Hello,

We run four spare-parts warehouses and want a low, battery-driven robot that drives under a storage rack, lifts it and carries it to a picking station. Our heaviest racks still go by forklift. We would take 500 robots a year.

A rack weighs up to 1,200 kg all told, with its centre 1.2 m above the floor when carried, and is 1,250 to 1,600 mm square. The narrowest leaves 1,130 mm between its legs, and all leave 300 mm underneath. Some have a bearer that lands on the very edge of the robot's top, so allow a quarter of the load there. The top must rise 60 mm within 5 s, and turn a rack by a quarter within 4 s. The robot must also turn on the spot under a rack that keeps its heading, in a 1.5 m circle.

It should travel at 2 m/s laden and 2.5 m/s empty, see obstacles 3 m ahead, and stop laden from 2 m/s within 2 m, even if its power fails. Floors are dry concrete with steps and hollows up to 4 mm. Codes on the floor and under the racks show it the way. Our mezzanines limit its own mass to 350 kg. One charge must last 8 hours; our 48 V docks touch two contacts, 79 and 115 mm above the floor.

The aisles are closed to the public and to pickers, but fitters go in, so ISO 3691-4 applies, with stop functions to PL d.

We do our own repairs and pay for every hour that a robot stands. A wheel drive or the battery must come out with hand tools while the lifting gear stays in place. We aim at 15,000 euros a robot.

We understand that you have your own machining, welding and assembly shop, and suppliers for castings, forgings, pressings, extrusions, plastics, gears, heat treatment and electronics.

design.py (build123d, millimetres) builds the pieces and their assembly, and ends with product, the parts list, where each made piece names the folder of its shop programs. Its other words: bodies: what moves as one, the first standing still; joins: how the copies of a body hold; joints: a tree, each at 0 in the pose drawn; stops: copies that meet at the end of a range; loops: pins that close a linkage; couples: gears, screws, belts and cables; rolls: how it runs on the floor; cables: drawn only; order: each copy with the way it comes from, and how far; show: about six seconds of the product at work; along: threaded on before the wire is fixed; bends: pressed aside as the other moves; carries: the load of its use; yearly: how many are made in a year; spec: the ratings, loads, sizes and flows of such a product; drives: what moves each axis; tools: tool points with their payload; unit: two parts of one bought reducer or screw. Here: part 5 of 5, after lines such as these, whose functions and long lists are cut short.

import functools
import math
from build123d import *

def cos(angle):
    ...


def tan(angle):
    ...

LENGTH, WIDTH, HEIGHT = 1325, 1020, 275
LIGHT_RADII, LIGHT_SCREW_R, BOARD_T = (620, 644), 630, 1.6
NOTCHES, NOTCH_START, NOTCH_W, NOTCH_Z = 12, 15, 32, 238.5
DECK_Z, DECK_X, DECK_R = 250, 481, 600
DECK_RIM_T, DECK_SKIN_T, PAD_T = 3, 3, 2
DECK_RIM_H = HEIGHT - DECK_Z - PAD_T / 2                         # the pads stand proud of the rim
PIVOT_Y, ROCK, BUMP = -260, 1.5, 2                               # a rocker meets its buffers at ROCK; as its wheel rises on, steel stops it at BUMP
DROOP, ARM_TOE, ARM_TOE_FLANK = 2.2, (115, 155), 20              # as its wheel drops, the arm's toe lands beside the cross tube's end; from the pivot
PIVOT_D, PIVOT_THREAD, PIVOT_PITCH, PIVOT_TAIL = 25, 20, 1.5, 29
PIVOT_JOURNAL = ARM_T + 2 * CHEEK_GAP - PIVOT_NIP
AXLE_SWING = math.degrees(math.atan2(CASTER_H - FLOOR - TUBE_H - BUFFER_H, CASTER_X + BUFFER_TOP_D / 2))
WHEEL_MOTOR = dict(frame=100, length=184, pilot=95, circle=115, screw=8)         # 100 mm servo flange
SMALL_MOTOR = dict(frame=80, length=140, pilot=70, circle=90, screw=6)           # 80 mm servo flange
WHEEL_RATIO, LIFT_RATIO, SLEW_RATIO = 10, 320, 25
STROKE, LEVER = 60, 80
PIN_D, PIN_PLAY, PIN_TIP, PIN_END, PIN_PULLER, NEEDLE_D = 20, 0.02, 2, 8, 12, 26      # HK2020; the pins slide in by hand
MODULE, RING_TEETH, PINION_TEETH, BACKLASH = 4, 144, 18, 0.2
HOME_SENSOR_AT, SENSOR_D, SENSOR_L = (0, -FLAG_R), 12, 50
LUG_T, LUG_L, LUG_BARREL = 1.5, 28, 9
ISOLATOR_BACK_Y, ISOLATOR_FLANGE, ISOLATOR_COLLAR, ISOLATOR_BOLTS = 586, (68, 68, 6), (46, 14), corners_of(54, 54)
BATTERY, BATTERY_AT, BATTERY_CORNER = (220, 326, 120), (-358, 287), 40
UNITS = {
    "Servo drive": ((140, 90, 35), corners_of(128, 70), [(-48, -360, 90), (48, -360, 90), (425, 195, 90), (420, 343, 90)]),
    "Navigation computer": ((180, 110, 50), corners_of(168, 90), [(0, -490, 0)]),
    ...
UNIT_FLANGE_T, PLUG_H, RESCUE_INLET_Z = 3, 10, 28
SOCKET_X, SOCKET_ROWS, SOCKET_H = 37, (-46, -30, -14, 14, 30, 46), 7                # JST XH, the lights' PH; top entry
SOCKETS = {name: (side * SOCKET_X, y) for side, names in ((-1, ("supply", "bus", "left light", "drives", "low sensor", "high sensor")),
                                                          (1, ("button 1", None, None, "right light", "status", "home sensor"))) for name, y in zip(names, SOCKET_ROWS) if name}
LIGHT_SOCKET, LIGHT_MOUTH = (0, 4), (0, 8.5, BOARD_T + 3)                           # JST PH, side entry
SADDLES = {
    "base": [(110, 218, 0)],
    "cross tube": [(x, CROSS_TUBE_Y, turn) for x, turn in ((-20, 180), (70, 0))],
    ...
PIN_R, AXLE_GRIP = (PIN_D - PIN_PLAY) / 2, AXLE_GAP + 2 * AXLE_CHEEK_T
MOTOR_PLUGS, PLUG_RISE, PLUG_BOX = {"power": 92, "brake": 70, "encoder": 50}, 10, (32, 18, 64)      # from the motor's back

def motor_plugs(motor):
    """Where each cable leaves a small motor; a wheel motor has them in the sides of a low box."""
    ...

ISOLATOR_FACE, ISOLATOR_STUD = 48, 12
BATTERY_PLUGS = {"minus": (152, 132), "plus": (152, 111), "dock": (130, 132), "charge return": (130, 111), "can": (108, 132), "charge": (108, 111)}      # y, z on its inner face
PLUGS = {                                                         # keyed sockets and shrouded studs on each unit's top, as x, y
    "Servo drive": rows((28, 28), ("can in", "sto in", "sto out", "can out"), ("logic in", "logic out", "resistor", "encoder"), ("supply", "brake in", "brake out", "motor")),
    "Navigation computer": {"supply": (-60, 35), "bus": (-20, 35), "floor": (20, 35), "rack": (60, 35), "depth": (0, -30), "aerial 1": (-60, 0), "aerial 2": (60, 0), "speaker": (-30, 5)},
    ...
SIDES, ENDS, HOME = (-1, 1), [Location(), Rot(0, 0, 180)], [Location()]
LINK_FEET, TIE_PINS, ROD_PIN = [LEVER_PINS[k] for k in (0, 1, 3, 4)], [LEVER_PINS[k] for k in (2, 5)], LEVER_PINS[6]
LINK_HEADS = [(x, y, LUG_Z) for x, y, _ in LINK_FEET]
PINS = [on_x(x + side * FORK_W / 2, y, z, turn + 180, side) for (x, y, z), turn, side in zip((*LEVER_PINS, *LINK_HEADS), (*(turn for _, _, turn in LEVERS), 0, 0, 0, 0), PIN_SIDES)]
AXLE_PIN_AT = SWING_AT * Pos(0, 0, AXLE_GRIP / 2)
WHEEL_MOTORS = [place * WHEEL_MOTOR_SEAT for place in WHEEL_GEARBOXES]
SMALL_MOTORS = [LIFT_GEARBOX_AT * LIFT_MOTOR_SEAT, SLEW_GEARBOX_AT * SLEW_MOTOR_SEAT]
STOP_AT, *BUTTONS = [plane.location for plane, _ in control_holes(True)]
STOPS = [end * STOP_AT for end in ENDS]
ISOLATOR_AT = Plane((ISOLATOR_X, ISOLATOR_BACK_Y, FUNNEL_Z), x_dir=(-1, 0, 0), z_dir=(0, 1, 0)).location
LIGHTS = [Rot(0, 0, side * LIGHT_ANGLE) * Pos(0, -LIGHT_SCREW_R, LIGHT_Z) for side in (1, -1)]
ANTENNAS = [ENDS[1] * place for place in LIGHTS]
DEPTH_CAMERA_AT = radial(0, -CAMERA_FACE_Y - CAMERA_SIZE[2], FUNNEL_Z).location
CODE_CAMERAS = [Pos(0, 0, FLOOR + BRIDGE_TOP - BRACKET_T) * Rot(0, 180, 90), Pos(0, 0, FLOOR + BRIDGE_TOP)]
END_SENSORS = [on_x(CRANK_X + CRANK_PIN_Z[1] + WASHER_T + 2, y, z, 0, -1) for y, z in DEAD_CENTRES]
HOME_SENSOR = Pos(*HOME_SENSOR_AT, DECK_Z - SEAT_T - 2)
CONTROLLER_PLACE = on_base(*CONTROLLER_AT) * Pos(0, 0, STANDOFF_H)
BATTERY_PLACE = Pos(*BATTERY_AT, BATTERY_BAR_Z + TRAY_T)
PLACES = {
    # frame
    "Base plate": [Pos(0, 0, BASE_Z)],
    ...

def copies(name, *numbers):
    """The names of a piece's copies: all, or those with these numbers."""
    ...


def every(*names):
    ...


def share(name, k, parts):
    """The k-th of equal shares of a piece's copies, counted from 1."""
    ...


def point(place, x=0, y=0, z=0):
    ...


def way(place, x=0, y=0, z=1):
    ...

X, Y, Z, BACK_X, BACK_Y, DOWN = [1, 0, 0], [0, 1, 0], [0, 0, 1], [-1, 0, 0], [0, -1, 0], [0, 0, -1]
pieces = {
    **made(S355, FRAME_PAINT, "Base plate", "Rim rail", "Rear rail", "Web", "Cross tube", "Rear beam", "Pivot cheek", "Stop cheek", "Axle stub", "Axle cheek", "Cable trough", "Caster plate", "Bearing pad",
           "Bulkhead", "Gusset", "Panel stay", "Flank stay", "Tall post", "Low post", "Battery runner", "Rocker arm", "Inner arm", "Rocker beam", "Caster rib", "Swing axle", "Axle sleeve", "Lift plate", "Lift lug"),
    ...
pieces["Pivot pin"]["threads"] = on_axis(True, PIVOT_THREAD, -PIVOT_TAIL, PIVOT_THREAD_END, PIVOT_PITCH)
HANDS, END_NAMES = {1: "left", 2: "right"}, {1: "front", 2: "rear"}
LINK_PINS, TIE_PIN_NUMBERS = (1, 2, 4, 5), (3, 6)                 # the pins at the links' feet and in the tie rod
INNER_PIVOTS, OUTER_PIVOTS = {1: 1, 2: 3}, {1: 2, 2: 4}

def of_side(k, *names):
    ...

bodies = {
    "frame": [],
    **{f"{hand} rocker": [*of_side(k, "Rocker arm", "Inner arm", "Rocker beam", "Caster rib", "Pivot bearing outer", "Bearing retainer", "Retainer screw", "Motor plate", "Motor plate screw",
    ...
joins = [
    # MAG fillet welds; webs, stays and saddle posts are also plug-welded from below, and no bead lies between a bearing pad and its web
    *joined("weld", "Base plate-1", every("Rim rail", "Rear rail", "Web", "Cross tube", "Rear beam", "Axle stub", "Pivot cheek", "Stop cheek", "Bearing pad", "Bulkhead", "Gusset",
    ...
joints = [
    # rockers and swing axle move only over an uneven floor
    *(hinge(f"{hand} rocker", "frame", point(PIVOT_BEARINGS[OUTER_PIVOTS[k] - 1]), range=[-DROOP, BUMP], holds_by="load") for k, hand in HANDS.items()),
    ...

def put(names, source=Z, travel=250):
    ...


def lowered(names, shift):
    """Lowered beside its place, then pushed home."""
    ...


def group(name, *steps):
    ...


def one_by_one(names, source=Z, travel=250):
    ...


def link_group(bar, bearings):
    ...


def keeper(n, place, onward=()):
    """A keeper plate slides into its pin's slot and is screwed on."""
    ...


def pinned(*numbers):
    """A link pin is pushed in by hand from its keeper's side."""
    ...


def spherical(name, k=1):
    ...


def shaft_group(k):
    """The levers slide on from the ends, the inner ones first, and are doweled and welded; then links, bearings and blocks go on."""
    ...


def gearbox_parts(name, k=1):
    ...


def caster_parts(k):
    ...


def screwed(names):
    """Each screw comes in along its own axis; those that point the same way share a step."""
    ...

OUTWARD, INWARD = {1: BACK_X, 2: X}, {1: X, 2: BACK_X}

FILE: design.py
def rocker_steps(k):
    """A rocker is welded and lowered beside its two cheeks; the pins go in from the flank."""
    inner, outer, out = INNER_PIVOTS[k], OUTER_PIVOTS[k], OUTWARD[k]
    return [group(f"{HANDS[k]} rocker", put(f"Rocker beam-{k}"), put(f"Inner arm-{k}", Y, 60), put(f"Rocker arm-{k}", out, 30), put(f"Caster plate-{k}"), put(of_side(k, "Caster rib"), BACK_Y, 160),
                  *(put(spherical("Pivot bearing", n), X, 25) for n in (inner, outer)), put(f"Bearing retainer-{k}", X, 15), *screwed(of_side(k, "Retainer screw")),
                  put(f"Pivot spacer-{2 * k - 1}", INWARD[k], 15), put(f"Pivot spacer-{2 * k}", out, 15), put(of_side(k, "Motor plate dowel"), out, 15),
                  put(caster_parts(k), DOWN, 60), *screwed(share("Caster screw", k, 4))),
            put(f"@{HANDS[k]} rocker"),
            *(step for n in (inner, outer) for step in (put(f"Pivot pin-{n}", out, PIVOT_TAIL + PIVOT_JOURNAL + 1), {"put": [f"Pivot nut-{n}"], "path": [list(Vector(INWARD[k]) * 14.5), [0, -60, 60]]}))]


def drive_steps(k):
    """Plate, gearbox and motor go in through the rocker arm's arch as one unit, and come out the same way once the wheel is off."""
    return [group(f"{HANDS[k]} drive", put(f"Motor plate-{k}"), put(gearbox_parts("Wheel", k), INWARD[k], 80), *screwed(of_side(k, "Wheel gearbox screw")),
                  put([f"Wheel motor-{k}", f"Wheel motor rotor-{k}"], INWARD[k], 50), *screwed(of_side(k, "Wheel motor screw"))),
            put(f"@{HANDS[k]} drive", OUTWARD[k], 300), *screwed(of_side(k, "Motor plate screw")),
            group(f"wheel {k}", put(f"Wheel hub-{k}"), {"put": [f"Tyre-{k}"], "in_place": "poured"}), put(f"@wheel {k}", OUTWARD[k], 60), *screwed(of_side(k, "Wheel screw"))]


def stop_steps(k):
    return [put([f"Stop button-{k}", f"Stop button head-{k}"], way(STOPS[k - 1]), 60), put(f"Stop button nut-{k}", way(STOPS[k - 1], z=-1), 40)]


LOW_SADDLES = len(SADDLES["base"]) + len(SADDLES["cross tube"])      # these go in before the linkage
order = [
    # The frame is welded in a jig: a bar through the four cheeks lines up the pivots, a spacer sets the axle cheeks' gap,
    # and a strut screwed to the guide blocks' holes holds the webs upright and at their distance.
    put("Base plate-1"), put("Rim rail-1", BACK_Y, 600), put("Rear rail-1", Y, 600),
    *one_by_one(every("Cross tube", "Rear beam", "Axle stub", "Axle cheek", "Pivot cheek", "Stop cheek", "Bearing pad", "Bulkhead", "Gusset", "Web", "Cable trough")),
    put(every("Battery runner")), put("Battery tray-1"), put(every("Panel stay", "Flank stay", "Tall post", "Low post")),
    put(every("Shell post")), *screwed(every("Post screw")), put(every("Dowel")), put(every("Buffer")), *screwed(every("Buffer screw")), put("Camera shroud-1"), *screwed(every("Shroud screw")),
    put(every("Wire saddle")[:LOW_SADDLES]), *screwed(every("Saddle screw")[:LOW_SADDLES]), put(every(*UNITS)), *screwed(every("Unit screw")),
    # lift drive; with the battery out, its motor comes off through the left web's window
    lowered(gearbox_parts("Lift"), (-37, 0, 0)),
    *(lowered([screw], (55, 0, 0)) for screw in every("Lift gearbox screw")),
    put(["Servo motor-1", "Servo motor rotor-1"], BACK_X, 160), *screwed(share("Servo motor screw", 1, 2)),
    lowered(["Crank-1"], (8, 0, 0)), *(lowered([screw], (50, 0, 0)) for screw in every("Crank screw")),
    group("Connecting rod-1", put("Connecting rod-1"), *(put(spherical(name), X, 25) for name in ("Rod bearing", "Crank bearing"))),
    lowered(["@Connecting rod-1"], (26, 0, 0)), put("Crank washer-1", X, 10), *screwed(["Crank pin screw-1"]),
    # linkage
    *(link_group(f"Lift link-{k}", copies("Needle bearing", k, k + 4)) for k in range(1, 5)),
    shaft_group(1), put("@front shaft"), shaft_group(2), put("@rear shaft"), *screwed(every("Bearing block screw")), *pinned(7),
    *(step for k in HANDS for step in (group(f"guide {k}", put(f"Guide block-{k}"), put(of_side(k, "Guide bush", "Guide bush shell"), Z, 30), put(of_side(k, "Guide bush screw"), Z, 15)),
                                        put(f"@guide {k}"))),
    *screwed(every("Guide block screw")),
    link_group("Tie rod-1", every("Tie rod bush")), put("@Tie rod-1"), *pinned(*TIE_PIN_NUMBERS),
    # rockers, wheel drives and swing axle
    *(step for k in HANDS for step in (*rocker_steps(k), *drive_steps(k))),
    group("swing axle", put("Swing axle-1"), put("Axle sleeve-1", Y, 70), put(copies("Caster plate", 3, 4), DOWN, 30), put("Axle bush-1", BACK_Y, 25), put("Axle bush-2", Y, 25),
          *(put(caster_parts(k), DOWN, 60) for k in (3, 4)), *screwed(of_side(2, "Caster screw"))),
    put("@swing axle"), put("Axle pin-1", Y, AXLE_GRIP + PIN_TIP + 1), *keeper(len(PINS) + 1, AXLE_PIN_AT),
    # sensors and electrics
    group("end sensors", put("Sensor bracket-1"), put(copies("Proximity sensor", 1, 2), X, 30), put(copies("Sensor nut", 1, 3), BACK_X, 25), put(copies("Sensor nut", 2, 4), X, 30)),
    group("code cameras", put("Camera bridge-1"), put("Code camera-1", DOWN, 100), put("Code camera-2"), *screwed(every("Code camera screw")),
          *one_by_one(every("Light polariser", "Lens polariser"), Z, 20)),
    group("depth camera", put("Camera bracket-1"), put("Depth camera-1", BACK_Y, 30), *screwed(every("Depth camera screw"))),
    group("charge contacts", put("Charge block-1"), put(every("Charge contact"), Y, 20), put("Charge bracket-1", BACK_Y, 30), *screwed(every("Charge block screw")),
          *(put(every(name), BACK_Y, 35) for name in ("Contact spacer", "Terminal bush", "Ring lug", "Contact washer")), *screwed(every("Contact screw"))),
    *one_by_one(["@end sensors", "@code cameras", "@depth camera", "@charge contacts", "Isolator bracket-1"]), *screwed(every("Bracket screw")),
    put(every("Isolator", "Isolator knob"), Y, 60), *screwed(every("Isolator screw")),
    put(every("Lead grommet"), BACK_X, 10),
    put(every("Wire saddle")[LOW_SADDLES:]), *screwed(every("Saddle screw")[LOW_SADDLES:]),
    put(every("Board standoff")), {"put": ["Controller board-1"], "path": [[0, 0, 20], [-12, 0, 0], [0, 0, 200]]}, *screwed(every("Board screw")),
    # lift plate with the slewing drive; the guide posts' screws are run in loose here, and tightened once the plate is down in its guides
    group("lift", put("Lift plate-1"), put(every("Lift lug"), DOWN, 30), put(every("Guide post"), DOWN, 30), put(every("Guide post washer"), Z, 20), *screwed(every("Guide post screw")),
          put(gearbox_parts("Slew"), DOWN, 50), *screwed(every("Slew gearbox screw")),
          put(["Servo motor-2", "Servo motor rotor-2"], Y, 50), *screwed(share("Servo motor screw", 2, 2)),
          put(every("Slewing ring inner", "Slewing ring outer")), *screwed(every("Slewing ring screw")),
          put("Pinion-1"), put("Pinion washer-1"), *screwed(["Pinion screw-1"]),
          put("Proximity sensor-3"), put("Sensor nut-5"), put("Sensor nut-6", DOWN, 20), put(every("Cap standoff"))),
    put("@lift"), *pinned(8, 9, 10, 11),
    put("Guard cap-1"), *screwed(every("Cap screw")),
    # deck, welded upside down
    group("deck", put("Deck plate-1"), put("Deck rim-1", BACK_Y, 650), put("Deck rim-2", Y, 650), put("Deck hub-1", DOWN, 30), put(every("Short rib", "Long rib"), DOWN, 30), put(every("Finger guard"), DOWN, 30), put("Deck seat-1", DOWN, 30)),
    put("@deck"), *screwed(every("Deck screw")), put("Deck window-1"), put(every("Grip pad")),
    # The battery slides in from the left with lift and deck in place, so a dead one is changed with only the rear covers off.
    put("Battery-1", BACK_X, 280), put("Battery bar-1", BACK_X, 40), *screwed(every("Battery screw")),
    # The covers slide on under the deck, and come off the same way for service.
    group("front shell", put("Shell-1"), put(every("Light board"), DOWN, 140), put(every("Right lens", "Left lens"), DOWN, 140), *screwed(every("Light screw")), put(share("Shell sleeve", 1, 2), Z, 40)),
    group("rear shell", put("Shell-2"), put(every("Antenna"), DOWN, 140), *screwed(every("Antenna screw")), put(share("Shell sleeve", 2, 2), Z, 40)),
    *({"put": [shell], "path": [[0, 0, 3], [0, end * 700, 0]]} for shell, end in zip(("@front shell", "@rear shell"), SIDES)),
    put(every("Shell screw"), Z, 90), put(every("Hole plug"), Z, 20),
    put("Bumper-1", BACK_Y, 600), put("Bumper-2", Y, 600),
    group("front panel", put("Front panel-1"), put("Camera funnel-1", Y, 40), *screwed(every("Funnel screw")),
          *stop_steps(1),
          *(step for k in (1, 2, 3) for step in (put([f"Push button-{k}", f"Push button cap-{k}"], way(STOP_AT), 40), put(f"Push button nut-{k}", way(STOP_AT, z=-1), 30)))),
    group("rear panel", put("Rear panel-1"), *stop_steps(2)),
    put("@front panel", BACK_Y, 300), put("@rear panel", Y, 300),
    put(["Right skirt-1", "Left skirt-2"], X, 30), put(["Left skirt-1", "Right skirt-2"], BACK_X, 30), *screwed(every("Cover screw"))]


# ======== Cables ========

BEND = 3.3                                                        # bend radius, in diameters


def port(place, at, heading=Z):
    """Where a cable leaves a piece, and which way."""
    return Vector(point(place, *at)), Vector(way(place, *heading))


def plug(unit, name, copy=1):
    return port(PLACES[unit][copy - 1], (*PLUGS[unit][name], UNITS[unit][0][2] + PLUG_H))


def drive(copy, name):
    return plug("Servo drive", name, copy)


def fuses(name):
    return plug("Fuse block", name)


def computer(name):
    return plug("Navigation computer", name)


def relay(name):
    return plug("Safety relay", name)


def converter(name):
    return plug("Converter", name)


def resistor(copy, name):
    return plug("Braking resistor", name, copy)


def controller(name):
    return port(CONTROLLER_PLACE, (*SOCKETS[name], BOARD_T + SOCKET_H))


def battery(name):
    return port(BATTERY_PLACE, (BATTERY[0] / 2 + PLUG_H, *BATTERY_PLUGS[name]), X)


def motor(copy, name):
    """Motors 1 and 2 turn the wheels, 3 the crank and 4 the deck."""
    if copy > 2:
        return port(SMALL_MOTORS[copy - 3], motor_plugs(SMALL_MOTOR)[name], Y)
    ahead = -SIDES[copy - 1]
    return port(WHEEL_MOTORS[copy - 1], (ahead * PLUG_BOX[0] / 2, (WHEEL_MOTOR["frame"] + PLUG_BOX[1]) / 2, MOTOR_PLUGS[name] - WHEEL_MOTOR["length"]), (ahead, 0, 0))


def contactor(copy, name):
    """1 and 2 feed the drives, 3 closes the charge circuit."""
    return plug("Contactor", name, copy)


def isolator(side):
    return tail(ISOLATOR_AT, ISOLATOR_COLLAR[1], side * ISOLATOR_STUD)


def lug(copy):
    return port(PLACES["Ring lug"][copy - 1], (LUG_L, 0, LUG_BARREL / 2), X)


def edge(copy):
    return port(PLACES["Lead grommet"][copy - 1], (0, 0, 0))


def tail(place, length, x=0, y=0):
    return port(place, (x, y, -length), DOWN)


def cable(diameter, start, rise, corners, fall, end, colour="black", body="frame", loop=0):
    """Leaves start for rise, runs straight between its corners and enters end after fall.
    Toward a moving body it hangs free round one corner, the loop-th from the end."""
    stops = [start[0], start[0] + start[1] * rise, *(Vector(*c) for c in corners), *([end[0] + end[1] * fall] if fall else []), end[0]]
    marks, on = [("frame", start[0], start[1])], "frame"
    for k in range(1, len(stops) - 1):
        into, out = (stops[k] - stops[k - 1]).normalized(), (stops[k + 1] - stops[k]).normalized()
        half = into.get_angle(out) / 2
        run, cut = BEND * diameter * tan(half), BEND * diameter * (1 / cos(half) - 1)
        if k == len(stops) - 1 - loop:
            on = body
        elif half > 1:
            marks += [(on, stops[k] - into * run, into), (on, stops[k] + (out - into).normalized() * cut, (into + out).normalized()), (on, stops[k] + out * run, out)]
    marks = [mark for mark, before in zip(marks, [None, *marks]) if not before or (mark[1] - before[1]).length > 2 and (mark[1] - end[0]).length > 2]
    return {"d": diameter, "finish": f"{colour} rubber", "through": [[on, list(at), list(heading)] for on, at, heading in (*marks, (body, end[0], -end[1]))]}


# Rails: 48 V from the battery (250 A for 10 s; both wheels at peak draw 210) through the isolator and the 160 A fuse, on 35 mm2.
#        48 V for the drives behind contactors 1 and 2 in series: 80 A fuses and 10 mm2 for the wheels (40 A, 120 A peak), 30 A and 2.5 mm2 for lift and deck (20 A).
#        24 V, 10 A from the converter, which is fed ahead of the contactors, for computer, controller board, the drives' logic, safety relay and brakes (3 A).
#        Button 1 switches the converter on and off, and tells the controller board. Nothing stores 24 V: isolator, main fuse or BMS take it away, and all brakes set.
#        5 V, 1.5 A from the computer's USB sockets for the three cameras.
#        Charging, 60 A on 16 mm2, passes contactor 3 and an 80 A fuse. The battery closes that contactor only while the robot stands in its dock, so the contacts are dead elsewhere.
# Drives 1 to 4 serve left wheel, right wheel, lift and deck: one cable each for phases, encoder and brake. Each wheel's drive switches its own resistor (4.5 kW at 58 V).
# Each spring brake is fed from the safety relay through its drive's brake switch, in series. The drive closes that only while its motor holds torque, so a parked robot stands braked.
# The STO lead passes all four drives, and comes back to the relay through their ready contacts: one opens on a trip, a blown fuse, a silent CAN bus or a chopper that sticks on.
# The resistors' thermal switches form a second loop, closed by a link plug in the last one; each resistor also has its own thermal fuse.
# The relay stays off until all is clear, both mirror contacts show the contactors open, and button 2 is pressed and let go. It feeds the brakes only once all drives are ready.
# Button 3 frees the wheels' and the deck's brakes, never the lift's, through the drives' release inputs, with torque off and for as long as it is held, 60 s at most.
# The relay takes it only while a stop button is latched and the brakes have been set for 3 s, and only if both its contacts were open until then and close within 0.5 s of each other.
# With the battery dead, a 24 V service pack in the rescue socket behind the right front skirt feeds the relay alone, so that the robot can be pushed clear.
# The controller board reads button 1, the crank's two end sensors, the deck's home sensor and the relay's state, and switches the lights.
# CAN runs from the computer through the controller board and the four drives to the battery. There is no fan.
# The trunks run in the troughs outside the webs, and every run is tied into the wire saddles that it passes; the leads to rockers and lift plate hang free before their plugs.
# The leads of both panels and both shells end in plugs, and have a loop that lets the cover stand 200 off.
cables = [
    # 48 V and charging
    cable(12, battery("plus"), 30, [(-150, 443, 166), (80, 443, 166)], 92, isolator(1), "red"),
    cable(12, isolator(-1), 92, [(104, 443, 166)], 96, fuses("plus"), "red"),
    cable(12, battery("minus"), 19, [(-198, 440, 179), (-34, 442, 179)], 109, fuses("minus")),
    cable(12, fuses("feed"), 69, [], 41, contactor(1, "in"), "red"),
    cable(12, contactor(1, "out"), 41, [], 41, contactor(2, "in"), "red"),
    cable(12, contactor(2, "out"), 41, [], 69, fuses("return"), "red"),
    cable(8, lug(2), 28, [], 11, plug("Charge fuse", "in"), "red"),
    cable(8, contactor(3, "in"), 15, [(-93, 395, 158)], 80, battery("charge"), "red"),
    cable(8, plug("Charge fuse", "out"), 64, [], 30, contactor(3, "out"), "red"),
    cable(8, lug(1), 35, [], 126, battery("charge return")),
    cable(4, battery("dock"), 88, [], 12, contactor(3, "coil"), "grey"),
    cable(14, fuses("drive 1"), 92, [(221, 354, 159), (221, 319, 164), (222, -351, 164), (51, -351, 164)], 89, drive(1, "supply")),
    cable(14, fuses("drive 2"), 93, [(234, 345, 155), (236, 300, 163), (236, -366, 163), (107, -365, 163)], 33, drive(2, "supply")),
    cable(9, fuses("drive 3"), 35, [(410, 423, 105), (410, 196, 105)], 30, drive(3, "supply")),
    cable(9, fuses("drive 4"), 13, [(399, 402, 115), (399, 350, 115)], 40, drive(4, "supply")),
    cable(7, drive(1, "resistor"), 55, [(30, -346, 130)], 70, resistor(1, "leads"), "white"),
    cable(7, drive(2, "resistor"), 61, [(48, -238, 136), (48, -218, 116)], 38, resistor(2, "leads"), "white"),
    cable(6, fuses("converter"), 94, [(296, 441, 164), (256, 401, 163), (108, 401, 163), (83, 401, 138), (-40, 379, 168), (-224, 378, 162), (-224, -311, 162), (-224, -333, 184), (-225, -363, 154), (-240, -437, 154)], 10, converter("in")),
    # motors, encoders and brakes
    cable(15, drive(1, "motor"), 77, [(-300, -330, 152), (-300, -150, 146)], 60, motor(1, "power"), "orange", body="left rocker", loop=1),
    cable(6, drive(1, "encoder"), 25, [(-230, -318, 100), (-230, -273, 145), (-285, -218, 145), (-285, -150, 145)], 60, motor(1, "encoder"), "green", body="left rocker", loop=1),
    cable(4, relay("brake 1"), 71, [(294, -435, 154), (69, -435, 159)], 28, drive(1, "brake in"), "yellow"),
    cable(4, drive(1, "brake out"), 10, [(-20, -339, 141), (-285, -336, 162), (-285, -150, 155)], 60, motor(1, "brake"), "yellow", body="left rocker", loop=1),
    cable(15, drive(2, "motor"), 71, [(300, -278, 146), (300, -150, 146)], 60, motor(2, "power"), "orange", body="right rocker", loop=1),
    cable(6, drive(2, "encoder"), 22, [(48, -295, 120), (239, -295, 120), (239, -270, 145), (285, -224, 145), (285, -150, 145)], 60, motor(2, "encoder"), "green", body="right rocker", loop=1),
    cable(4, relay("brake 2"), 111, [(82, -435, 175), (76, -374, 114)], 29, drive(2, "brake in"), "yellow"),
    cable(4, drive(2, "brake out"), 32, [(285, -231, 155), (285, -150, 155)], 60, motor(2, "brake"), "yellow", body="right rocker", loop=1),
    cable(8, drive(3, "motor"), 11, [(453, 268, 117), (369, 355, 117), (341, 355, 145), (175, 355, 145), (150, 355, 120), (95, 410, 120), (50, 410, 120), (30, 410, 140), (-60, 410, 140), (-115, 355, 140)], 27, motor(3, "power"), "orange"),
    cable(5, drive(3, "encoder"), 15, [(455, 237, 120), (455, 279, 120), (324, 410, 120), (120, 410, 120), (110, 410, 130), (53, 410, 130), (33, 410, 150), (-61, 411, 152), (-116, 356, 152), (-165, 355, 102)], 27, motor(3, "encoder"), "green"),
    cable(4, relay("brake 3"), 74, [(276, -343, 158), (240, -308, 179), (241, 301, 179), (249, 345, 166), (453, 345, 166)], 91, drive(3, "brake in"), "yellow"),
    cable(4, drive(3, "brake out"), 20, [(452, 223, 129), (434, 413, 123), (72, 415, 125), (34, 417, 122), (-23, 419, 125), (-92, 404, 125)], 6, motor(3, "brake"), "yellow"),
    cable(8, drive(4, "motor"), 75, [(448, 310, 150)], 85, motor(4, "power"), "orange", body="lift", loop=1),
    cable(5, drive(4, "encoder"), 70, [(420, 345, 145)], 60, motor(4, "encoder"), "green", body="lift", loop=1),
    cable(4, relay("brake 4"), 73, [(357, -415, 152), (242, -327, 170), (238, -224, 175), (238, 303, 175), (264, 345, 146), (405, 345, 146)], 33, drive(4, "brake in"), "yellow"),
    cable(4, drive(4, "brake out"), 70, [(435, 330, 145)], 72, motor(4, "brake"), "yellow", body="lift", loop=1),
    # 24 V, and the lead that switches it
    cable(5, converter("out 1"), 82, [(-315, -453, 173), (-267, -447, 170), (-211, -451, 171), (-60, -456, 171)], 10, computer("supply")),
    cable(5, converter("out 2"), 109, [(61, -437, 179), (61, -437, 145)], 96, controller("supply")),
    cable(5, converter("out 3"), 10, [(-355, -445, 156), (268, -445, 156)], 63, relay("supply")),
    cable(5, converter("out 4"), 113, [(-329, -447, 183), (-48, -447, 181)], 61, drive(1, "logic in")),
    cable(4, drive(1, "logic out"), 24, [], 23, drive(2, "logic in")),
    cable(4, drive(2, "logic out"), 56, [(48, -327, 178), (217, -327, 178), (216, 341, 178), (209, 353, 171), (228, 362, 144), (384, 346, 124), (425, 202, 144)], 20, drive(3, "logic in")),
    cable(4, drive(3, "logic out"), 20, [], 20, drive(4, "logic in")),
    cable(4, plug("Rescue socket", "out"), 13, [(450, -199, 93), (450, -199, 44), (450, -404, 44)], 29, relay("rescue")),
    cable(4, converter("on"), 141, [(-344, -452, 178), (336, -453, 185), (337, -425, 167), (398, -425, 167), (409, -432, 104), (328, -486, 108)], 12, tail(BUTTONS[0], 30, -4), "grey"),
    # stop circuit, with the ready and heat loops
    cable(4, relay("stop 1"), 67, [(346, -465, 155), (449, -362, 156), (449, -397, 121), (390, -436, 119), (360, -436, 119)], 10, tail(STOPS[0], 38), "yellow"),
    cable(4, relay("stop 2"), 116, [(-236, -446, 167), (-236, 314, 167), (-236, 360, 121), (-236, 456, 121), (-236, 457, 86), (-391, 457, 86), (-391, 457, 121)], 30, tail(STOPS[1], 38), "yellow"),
    cable(4, relay("edge 1"), 17, [(465, -377, 61)], 28, edge(1), "yellow"),
    cable(4, relay("edge 2"), 29, [(377, -455, 147), (275, -347, 160), (234, -316, 182), (231, 338, 183), (186, 385, 164), (283, 394, 145), (327, 406, 114), (476, 257, 114)], 20, edge(2), "yellow"),
    cable(4, relay("reset"), 21, [(385, -465, 125), (455, -395, 125), (455, -374, 125), (455, -374, 36), (455, -430, 36), (400, -485, 36), (352, -485, 36)], 19, tail(BUTTONS[1], 30), "yellow"),
    cable(4, relay("release"), 32, [(395, -465, 125), (465, -395, 125), (465, -365, 125), (465, -365, 99), (450, -365, 84), (450, -399, 84)], 15, tail(BUTTONS[2], 30), "yellow"),
    cable(4, relay("contactor 1"), 74, [(257, -371, 162), (244, -342, 168), (226, -342, 185), (225, 274, 185), (224, 382, 163)], 10, contactor(1, "coil"), "yellow"),
    cable(4, relay("contactor 2"), 91, [(246, -342, 161), (219, -357, 182), (219, 340, 182), (177, 383, 168), (265, 409, 150)], 38, contactor(2, "coil"), "yellow"),
    cable(4, relay("sto"), 8, [(289, -425, 86), (289, -425, 150), (289, -440, 165), (75, -440, 165), (60, -440, 150), (-10, -440, 150)], 75, drive(1, "sto in"), "yellow"),
    cable(4, drive(1, "sto out"), 15, [], 15, drive(2, "sto in"), "yellow"),
    cable(4, drive(2, "sto out"), 33, [(54, -312, 109), (123, -312, 178), (224, -312, 173), (231, 326, 178), (255, 350, 158), (438, 350, 158), (438, 181, 157)], 39, drive(3, "sto in"), "yellow"),
    cable(4, drive(3, "sto out"), 23, [], 23, drive(4, "sto in"), "yellow"),
    cable(4, drive(4, "sto out"), 107, [(255, 355, 148), (255, 335, 165), (255, 335, 185), (239, 319, 185), (239, -318, 185), (294, -344, 150)], 86, relay("ready"), "yellow"),
    cable(4, converter("good"), 95, [(-345, -451, 166), (285, -451, 166)], 80, relay("48 V good"), "yellow"),
    cable(4, relay("heat"), 42, [(313, -442, 172), (74, -442, 172), (74, -401, 132)], 70, resistor(2, "heat in"), "yellow"),
    cable(4, resistor(2, "heat out"), 20, [], 20, resistor(1, "heat in"), "yellow"),
    cable(4, relay("status"), 101, [(55, -446, 165), (55, -411, 130), (55, -179, 130), (81, -153, 130), (81, -92, 130), (81, -32, 70)], 21, controller("status"), "yellow"),
    # CAN
    cable(5, computer("bus"), 50, [(66, -455, 140), (66, -93, 140), (91, -68, 140)], 91, controller("bus"), "violet"),
    cable(5, controller("drives"), 91, [(-15, -70, 140), (-15, -341, 140)], 65, drive(1, "can in"), "violet"),
    cable(5, drive(1, "can out"), 10, [(-76, -340, 107), (-42, -340, 107)], 32, drive(2, "can in"), "violet"),
    cable(5, drive(2, "can out"), 76, [(20, -348, 181), (233, -348, 173), (233, 318, 173), (265, 342, 153), (273, 351, 153), (410, 350, 153), (411, 179, 153)], 51, drive(3, "can in"), "violet"),
    cable(5, drive(3, "can out"), 18, [], 18, drive(4, "can in"), "violet"),
    cable(5, drive(4, "can out"), 11, [(392, 415, 116), (-14, 415, 115), (-64, 390, 165), (-180, 390, 165)], 11, battery("can"), "violet"),
    # cameras, aerials and speaker
    cable(4, computer("depth"), 15, [], 13, tail(DEPTH_CAMERA_AT, 0), "grey"),
    cable(4, computer("floor"), 20, [(20, -380, 110), (-15, -380, 145), (-15, -62, 145), (-40, -37, 145)], 20, port(CODE_CAMERAS[0], (0, -20, 14), BACK_Y), "grey"),
    cable(4, computer("rack"), 45, [(60, -170, 135), (60, -150, 115), (0, -90, 115), (0, -71, 115)], 27, port(CODE_CAMERAS[1], (0, -20, 14), BACK_Y), "grey"),

    cable(3, computer("aerial 1"), 42, [(-60, -460, 162), (-240, -460, 162), (-240, 360, 162), (-240, 360, 35), (-240, 415, 35), (-330, 505, 35), (-340, 505, 45), (-355, 505, 45), (-355, 505, 104), (-340, 505, 119)], 36, tail(ANTENNAS[0], 0, 0, 3)),
    cable(3, computer("aerial 2"), 10, [(124, -366, 180), (158, -334, 182), (229, -334, 172), (229, 354, 168), (293, 446, 169), (293, 510, 105), (293, 510, 56)], 128, tail(ANTENNAS[1], 0, 0, 3)),
    cable(4, computer("speaker"), 15, [(-30, -435, 155), (-310, -435, 155), (-310, -210, 155)], 89, plug("Speaker", "leads"), "grey"),
    # start button, lights and sensors
    cable(4, controller("button 1"), 86, [(180, -100, 135), (207, -127, 162), (207, -300, 162), (207, -335, 152), (440, -328, 152), (438, -397, 79)], 16, tail(BUTTONS[0], 30, 4), "grey"),
    cable(4, controller("right light"), 30, [(69, 6, 145), (69, -440, 145), (84, -440, 160), (285, -440, 160), (285, -440, 113), (285, -500, 53), (341, -500, 53), (341, -470, 83)], 41, port(LIGHTS[0], LIGHT_MOUTH, Y), "grey"),
    cable(4, controller("left light"), 86, [(-20, -103, 135), (-20, -330, 135), (-40, -350, 135), (-40, -440, 135), (-80, -440, 175), (-230, -440, 175), (-290, -500, 175), (-290, -500, 52), (-355, -500, 52), (-355, -500, 150), (-355, -490, 160)], 16, port(LIGHTS[1], LIGHT_MOUTH, Y), "grey"),
    cable(4, controller("low sensor"), 14, [(100, 60, 63), (100, 60, 35), (100, 230, 35), (159, 230, 35), (159, 306, 35)], 17, tail(END_SENSORS[0], SENSOR_L), "grey"),
    cable(4, controller("high sensor"), 14, [(84, 60, 62), (84, 60, 34), (84, 225, 34), (130, 225, 80), (155, 250, 80)], 14, tail(END_SENSORS[1], SENSOR_L), "grey"),
    cable(4, controller("home sensor"), 12, [(135, -6, 105), (70, -71, 105), (70, -101, 135), (70, -150, 135), (0, -160, 100)], 90, tail(HOME_SENSOR, SENSOR_L), "grey", body="lift", loop=2)]


product = {
    "name": "Rack-lifting warehouse robot, 1200 kg",
    "yearly": 500,
    "pieces": pieces,
    "bodies": bodies,
    "joins": joins,
    "joints": joints,
    "bends": [[f"Buffer-{n}", f"Rocker arm-{k}"] for k in HANDS for n in (2 * k - 1, 2 * k)],
    "stops": [*({"joint": f"{hand} rocker", "at": BUMP, "between": [f"Rocker beam-{k}", f"Stop cheek-{k}"]} for k, hand in HANDS.items()),
              *({"joint": f"{hand} rocker", "at": -DROOP, "between": [f"Rocker arm-{k}", "Base plate-1"]} for k, hand in HANDS.items()),
              *({"joint": "swing axle", "at": side * AXLE_SWING, "between": [f"Caster plate-{k + 2}", f"Buffer-{k + 4}"]} for k, side in enumerate(SIDES, 1))],
    "loops": [{"between": ["connecting rod", "rear shaft"], "at": ROD_PIN, "axis": X}, {"between": ["tie rod", "front shaft"], "at": TIE_PINS[0], "axis": X},
              *({"between": [f"link {k}", "lift"], "at": at, "axis": X} for k, at in enumerate(LINK_HEADS, 1))],
    "couples": [
        *({"follows": f"{hand} rotor", "drive": f"{hand} wheel", "ratio": WHEEL_RATIO, "between": [f"Wheel gearbox input-{k}", f"Wheel gearbox output-{k}"], "unit": True} for k, hand in HANDS.items()),
        {"follows": "lift rotor", "drive": "crank", "ratio": LIFT_RATIO, "between": ["Lift gearbox input-1", "Lift gearbox output-1"], "unit": True},
        {"follows": "pinion", "drive": "deck", "ratio": -RING_TEETH / PINION_TEETH, "between": ["Pinion-1", "Slewing ring outer-1"]},
        {"follows": "slew rotor", "drive": "pinion", "ratio": SLEW_RATIO, "between": ["Slew gearbox input-1", "Slew gearbox output-1"], "unit": True}],
    "drives": [
        *({"joint": f"{hand} wheel", "by": [f"Wheel motor-{k}", f"Wheel motor rotor-{k}"], "rated": 46, "peak": 137, "speed": 1800, "brake": True} for k, hand in HANDS.items()),
        {"joint": "crank", "by": ["Servo motor-1", "Servo motor rotor-1"], "rated": 550, "peak": 1000, "speed": 56, "brake": True},
        {"joint": "deck", "by": ["Servo motor-2", "Servo motor rotor-2"], "rated": 400, "peak": 1000, "speed": 90, "brake": True}],
    "tools": [{"on": "Deck plate-1", "at": [0, 0, HEIGHT], "payload_kg": 1200}],
    "rolls": {"along": BACK_Y, "wheels": [*([f"{hand} wheel", f"Tyre-{k}"] for k, hand in HANDS.items()), *([f"caster wheel {k}", f"Caster wheel-{k}"] for k in range(1, 9))]},
    "carries": [{"on": every("Grip pad"), "newtons": 1200 * 9.81}],
    "cables": cables,
    "order": order,
    "show": [{"light": True, "seconds": 0.3}, {"move": {"roll": 500}, "seconds": 1.2}, {"move": {"crank": 180}, "seconds": 1.5}, {"move": {"deck": 90}, "seconds": 1.3},
             {"move": {"roll": 0}, "seconds": 1.2}, {"move": {"crank": 0, "deck": 0}, "seconds": 1.5}],
    "spec": {"size": [WIDTH, LENGTH, HEIGHT], "grams": 326000, "volts": 48, "watts": 220, "run_hours": 8,
             "work": [{"drive": "crank", "by": "motor", "out": "lift", "travel": STROKE, "newtons": 1200 * 9.81, "rated": 550000}],
             "loads": [{"on": "Deck rim-1", "newtons": 1200 * 9.81 / 4, "way": DOWN, "at": [DECK_X - DECK_RIM_T / 2, -DECK_X * tan(NOTCH_START), DECK_Z + DECK_RIM_H]}]}}      # one of a rack's bearers misses the pads
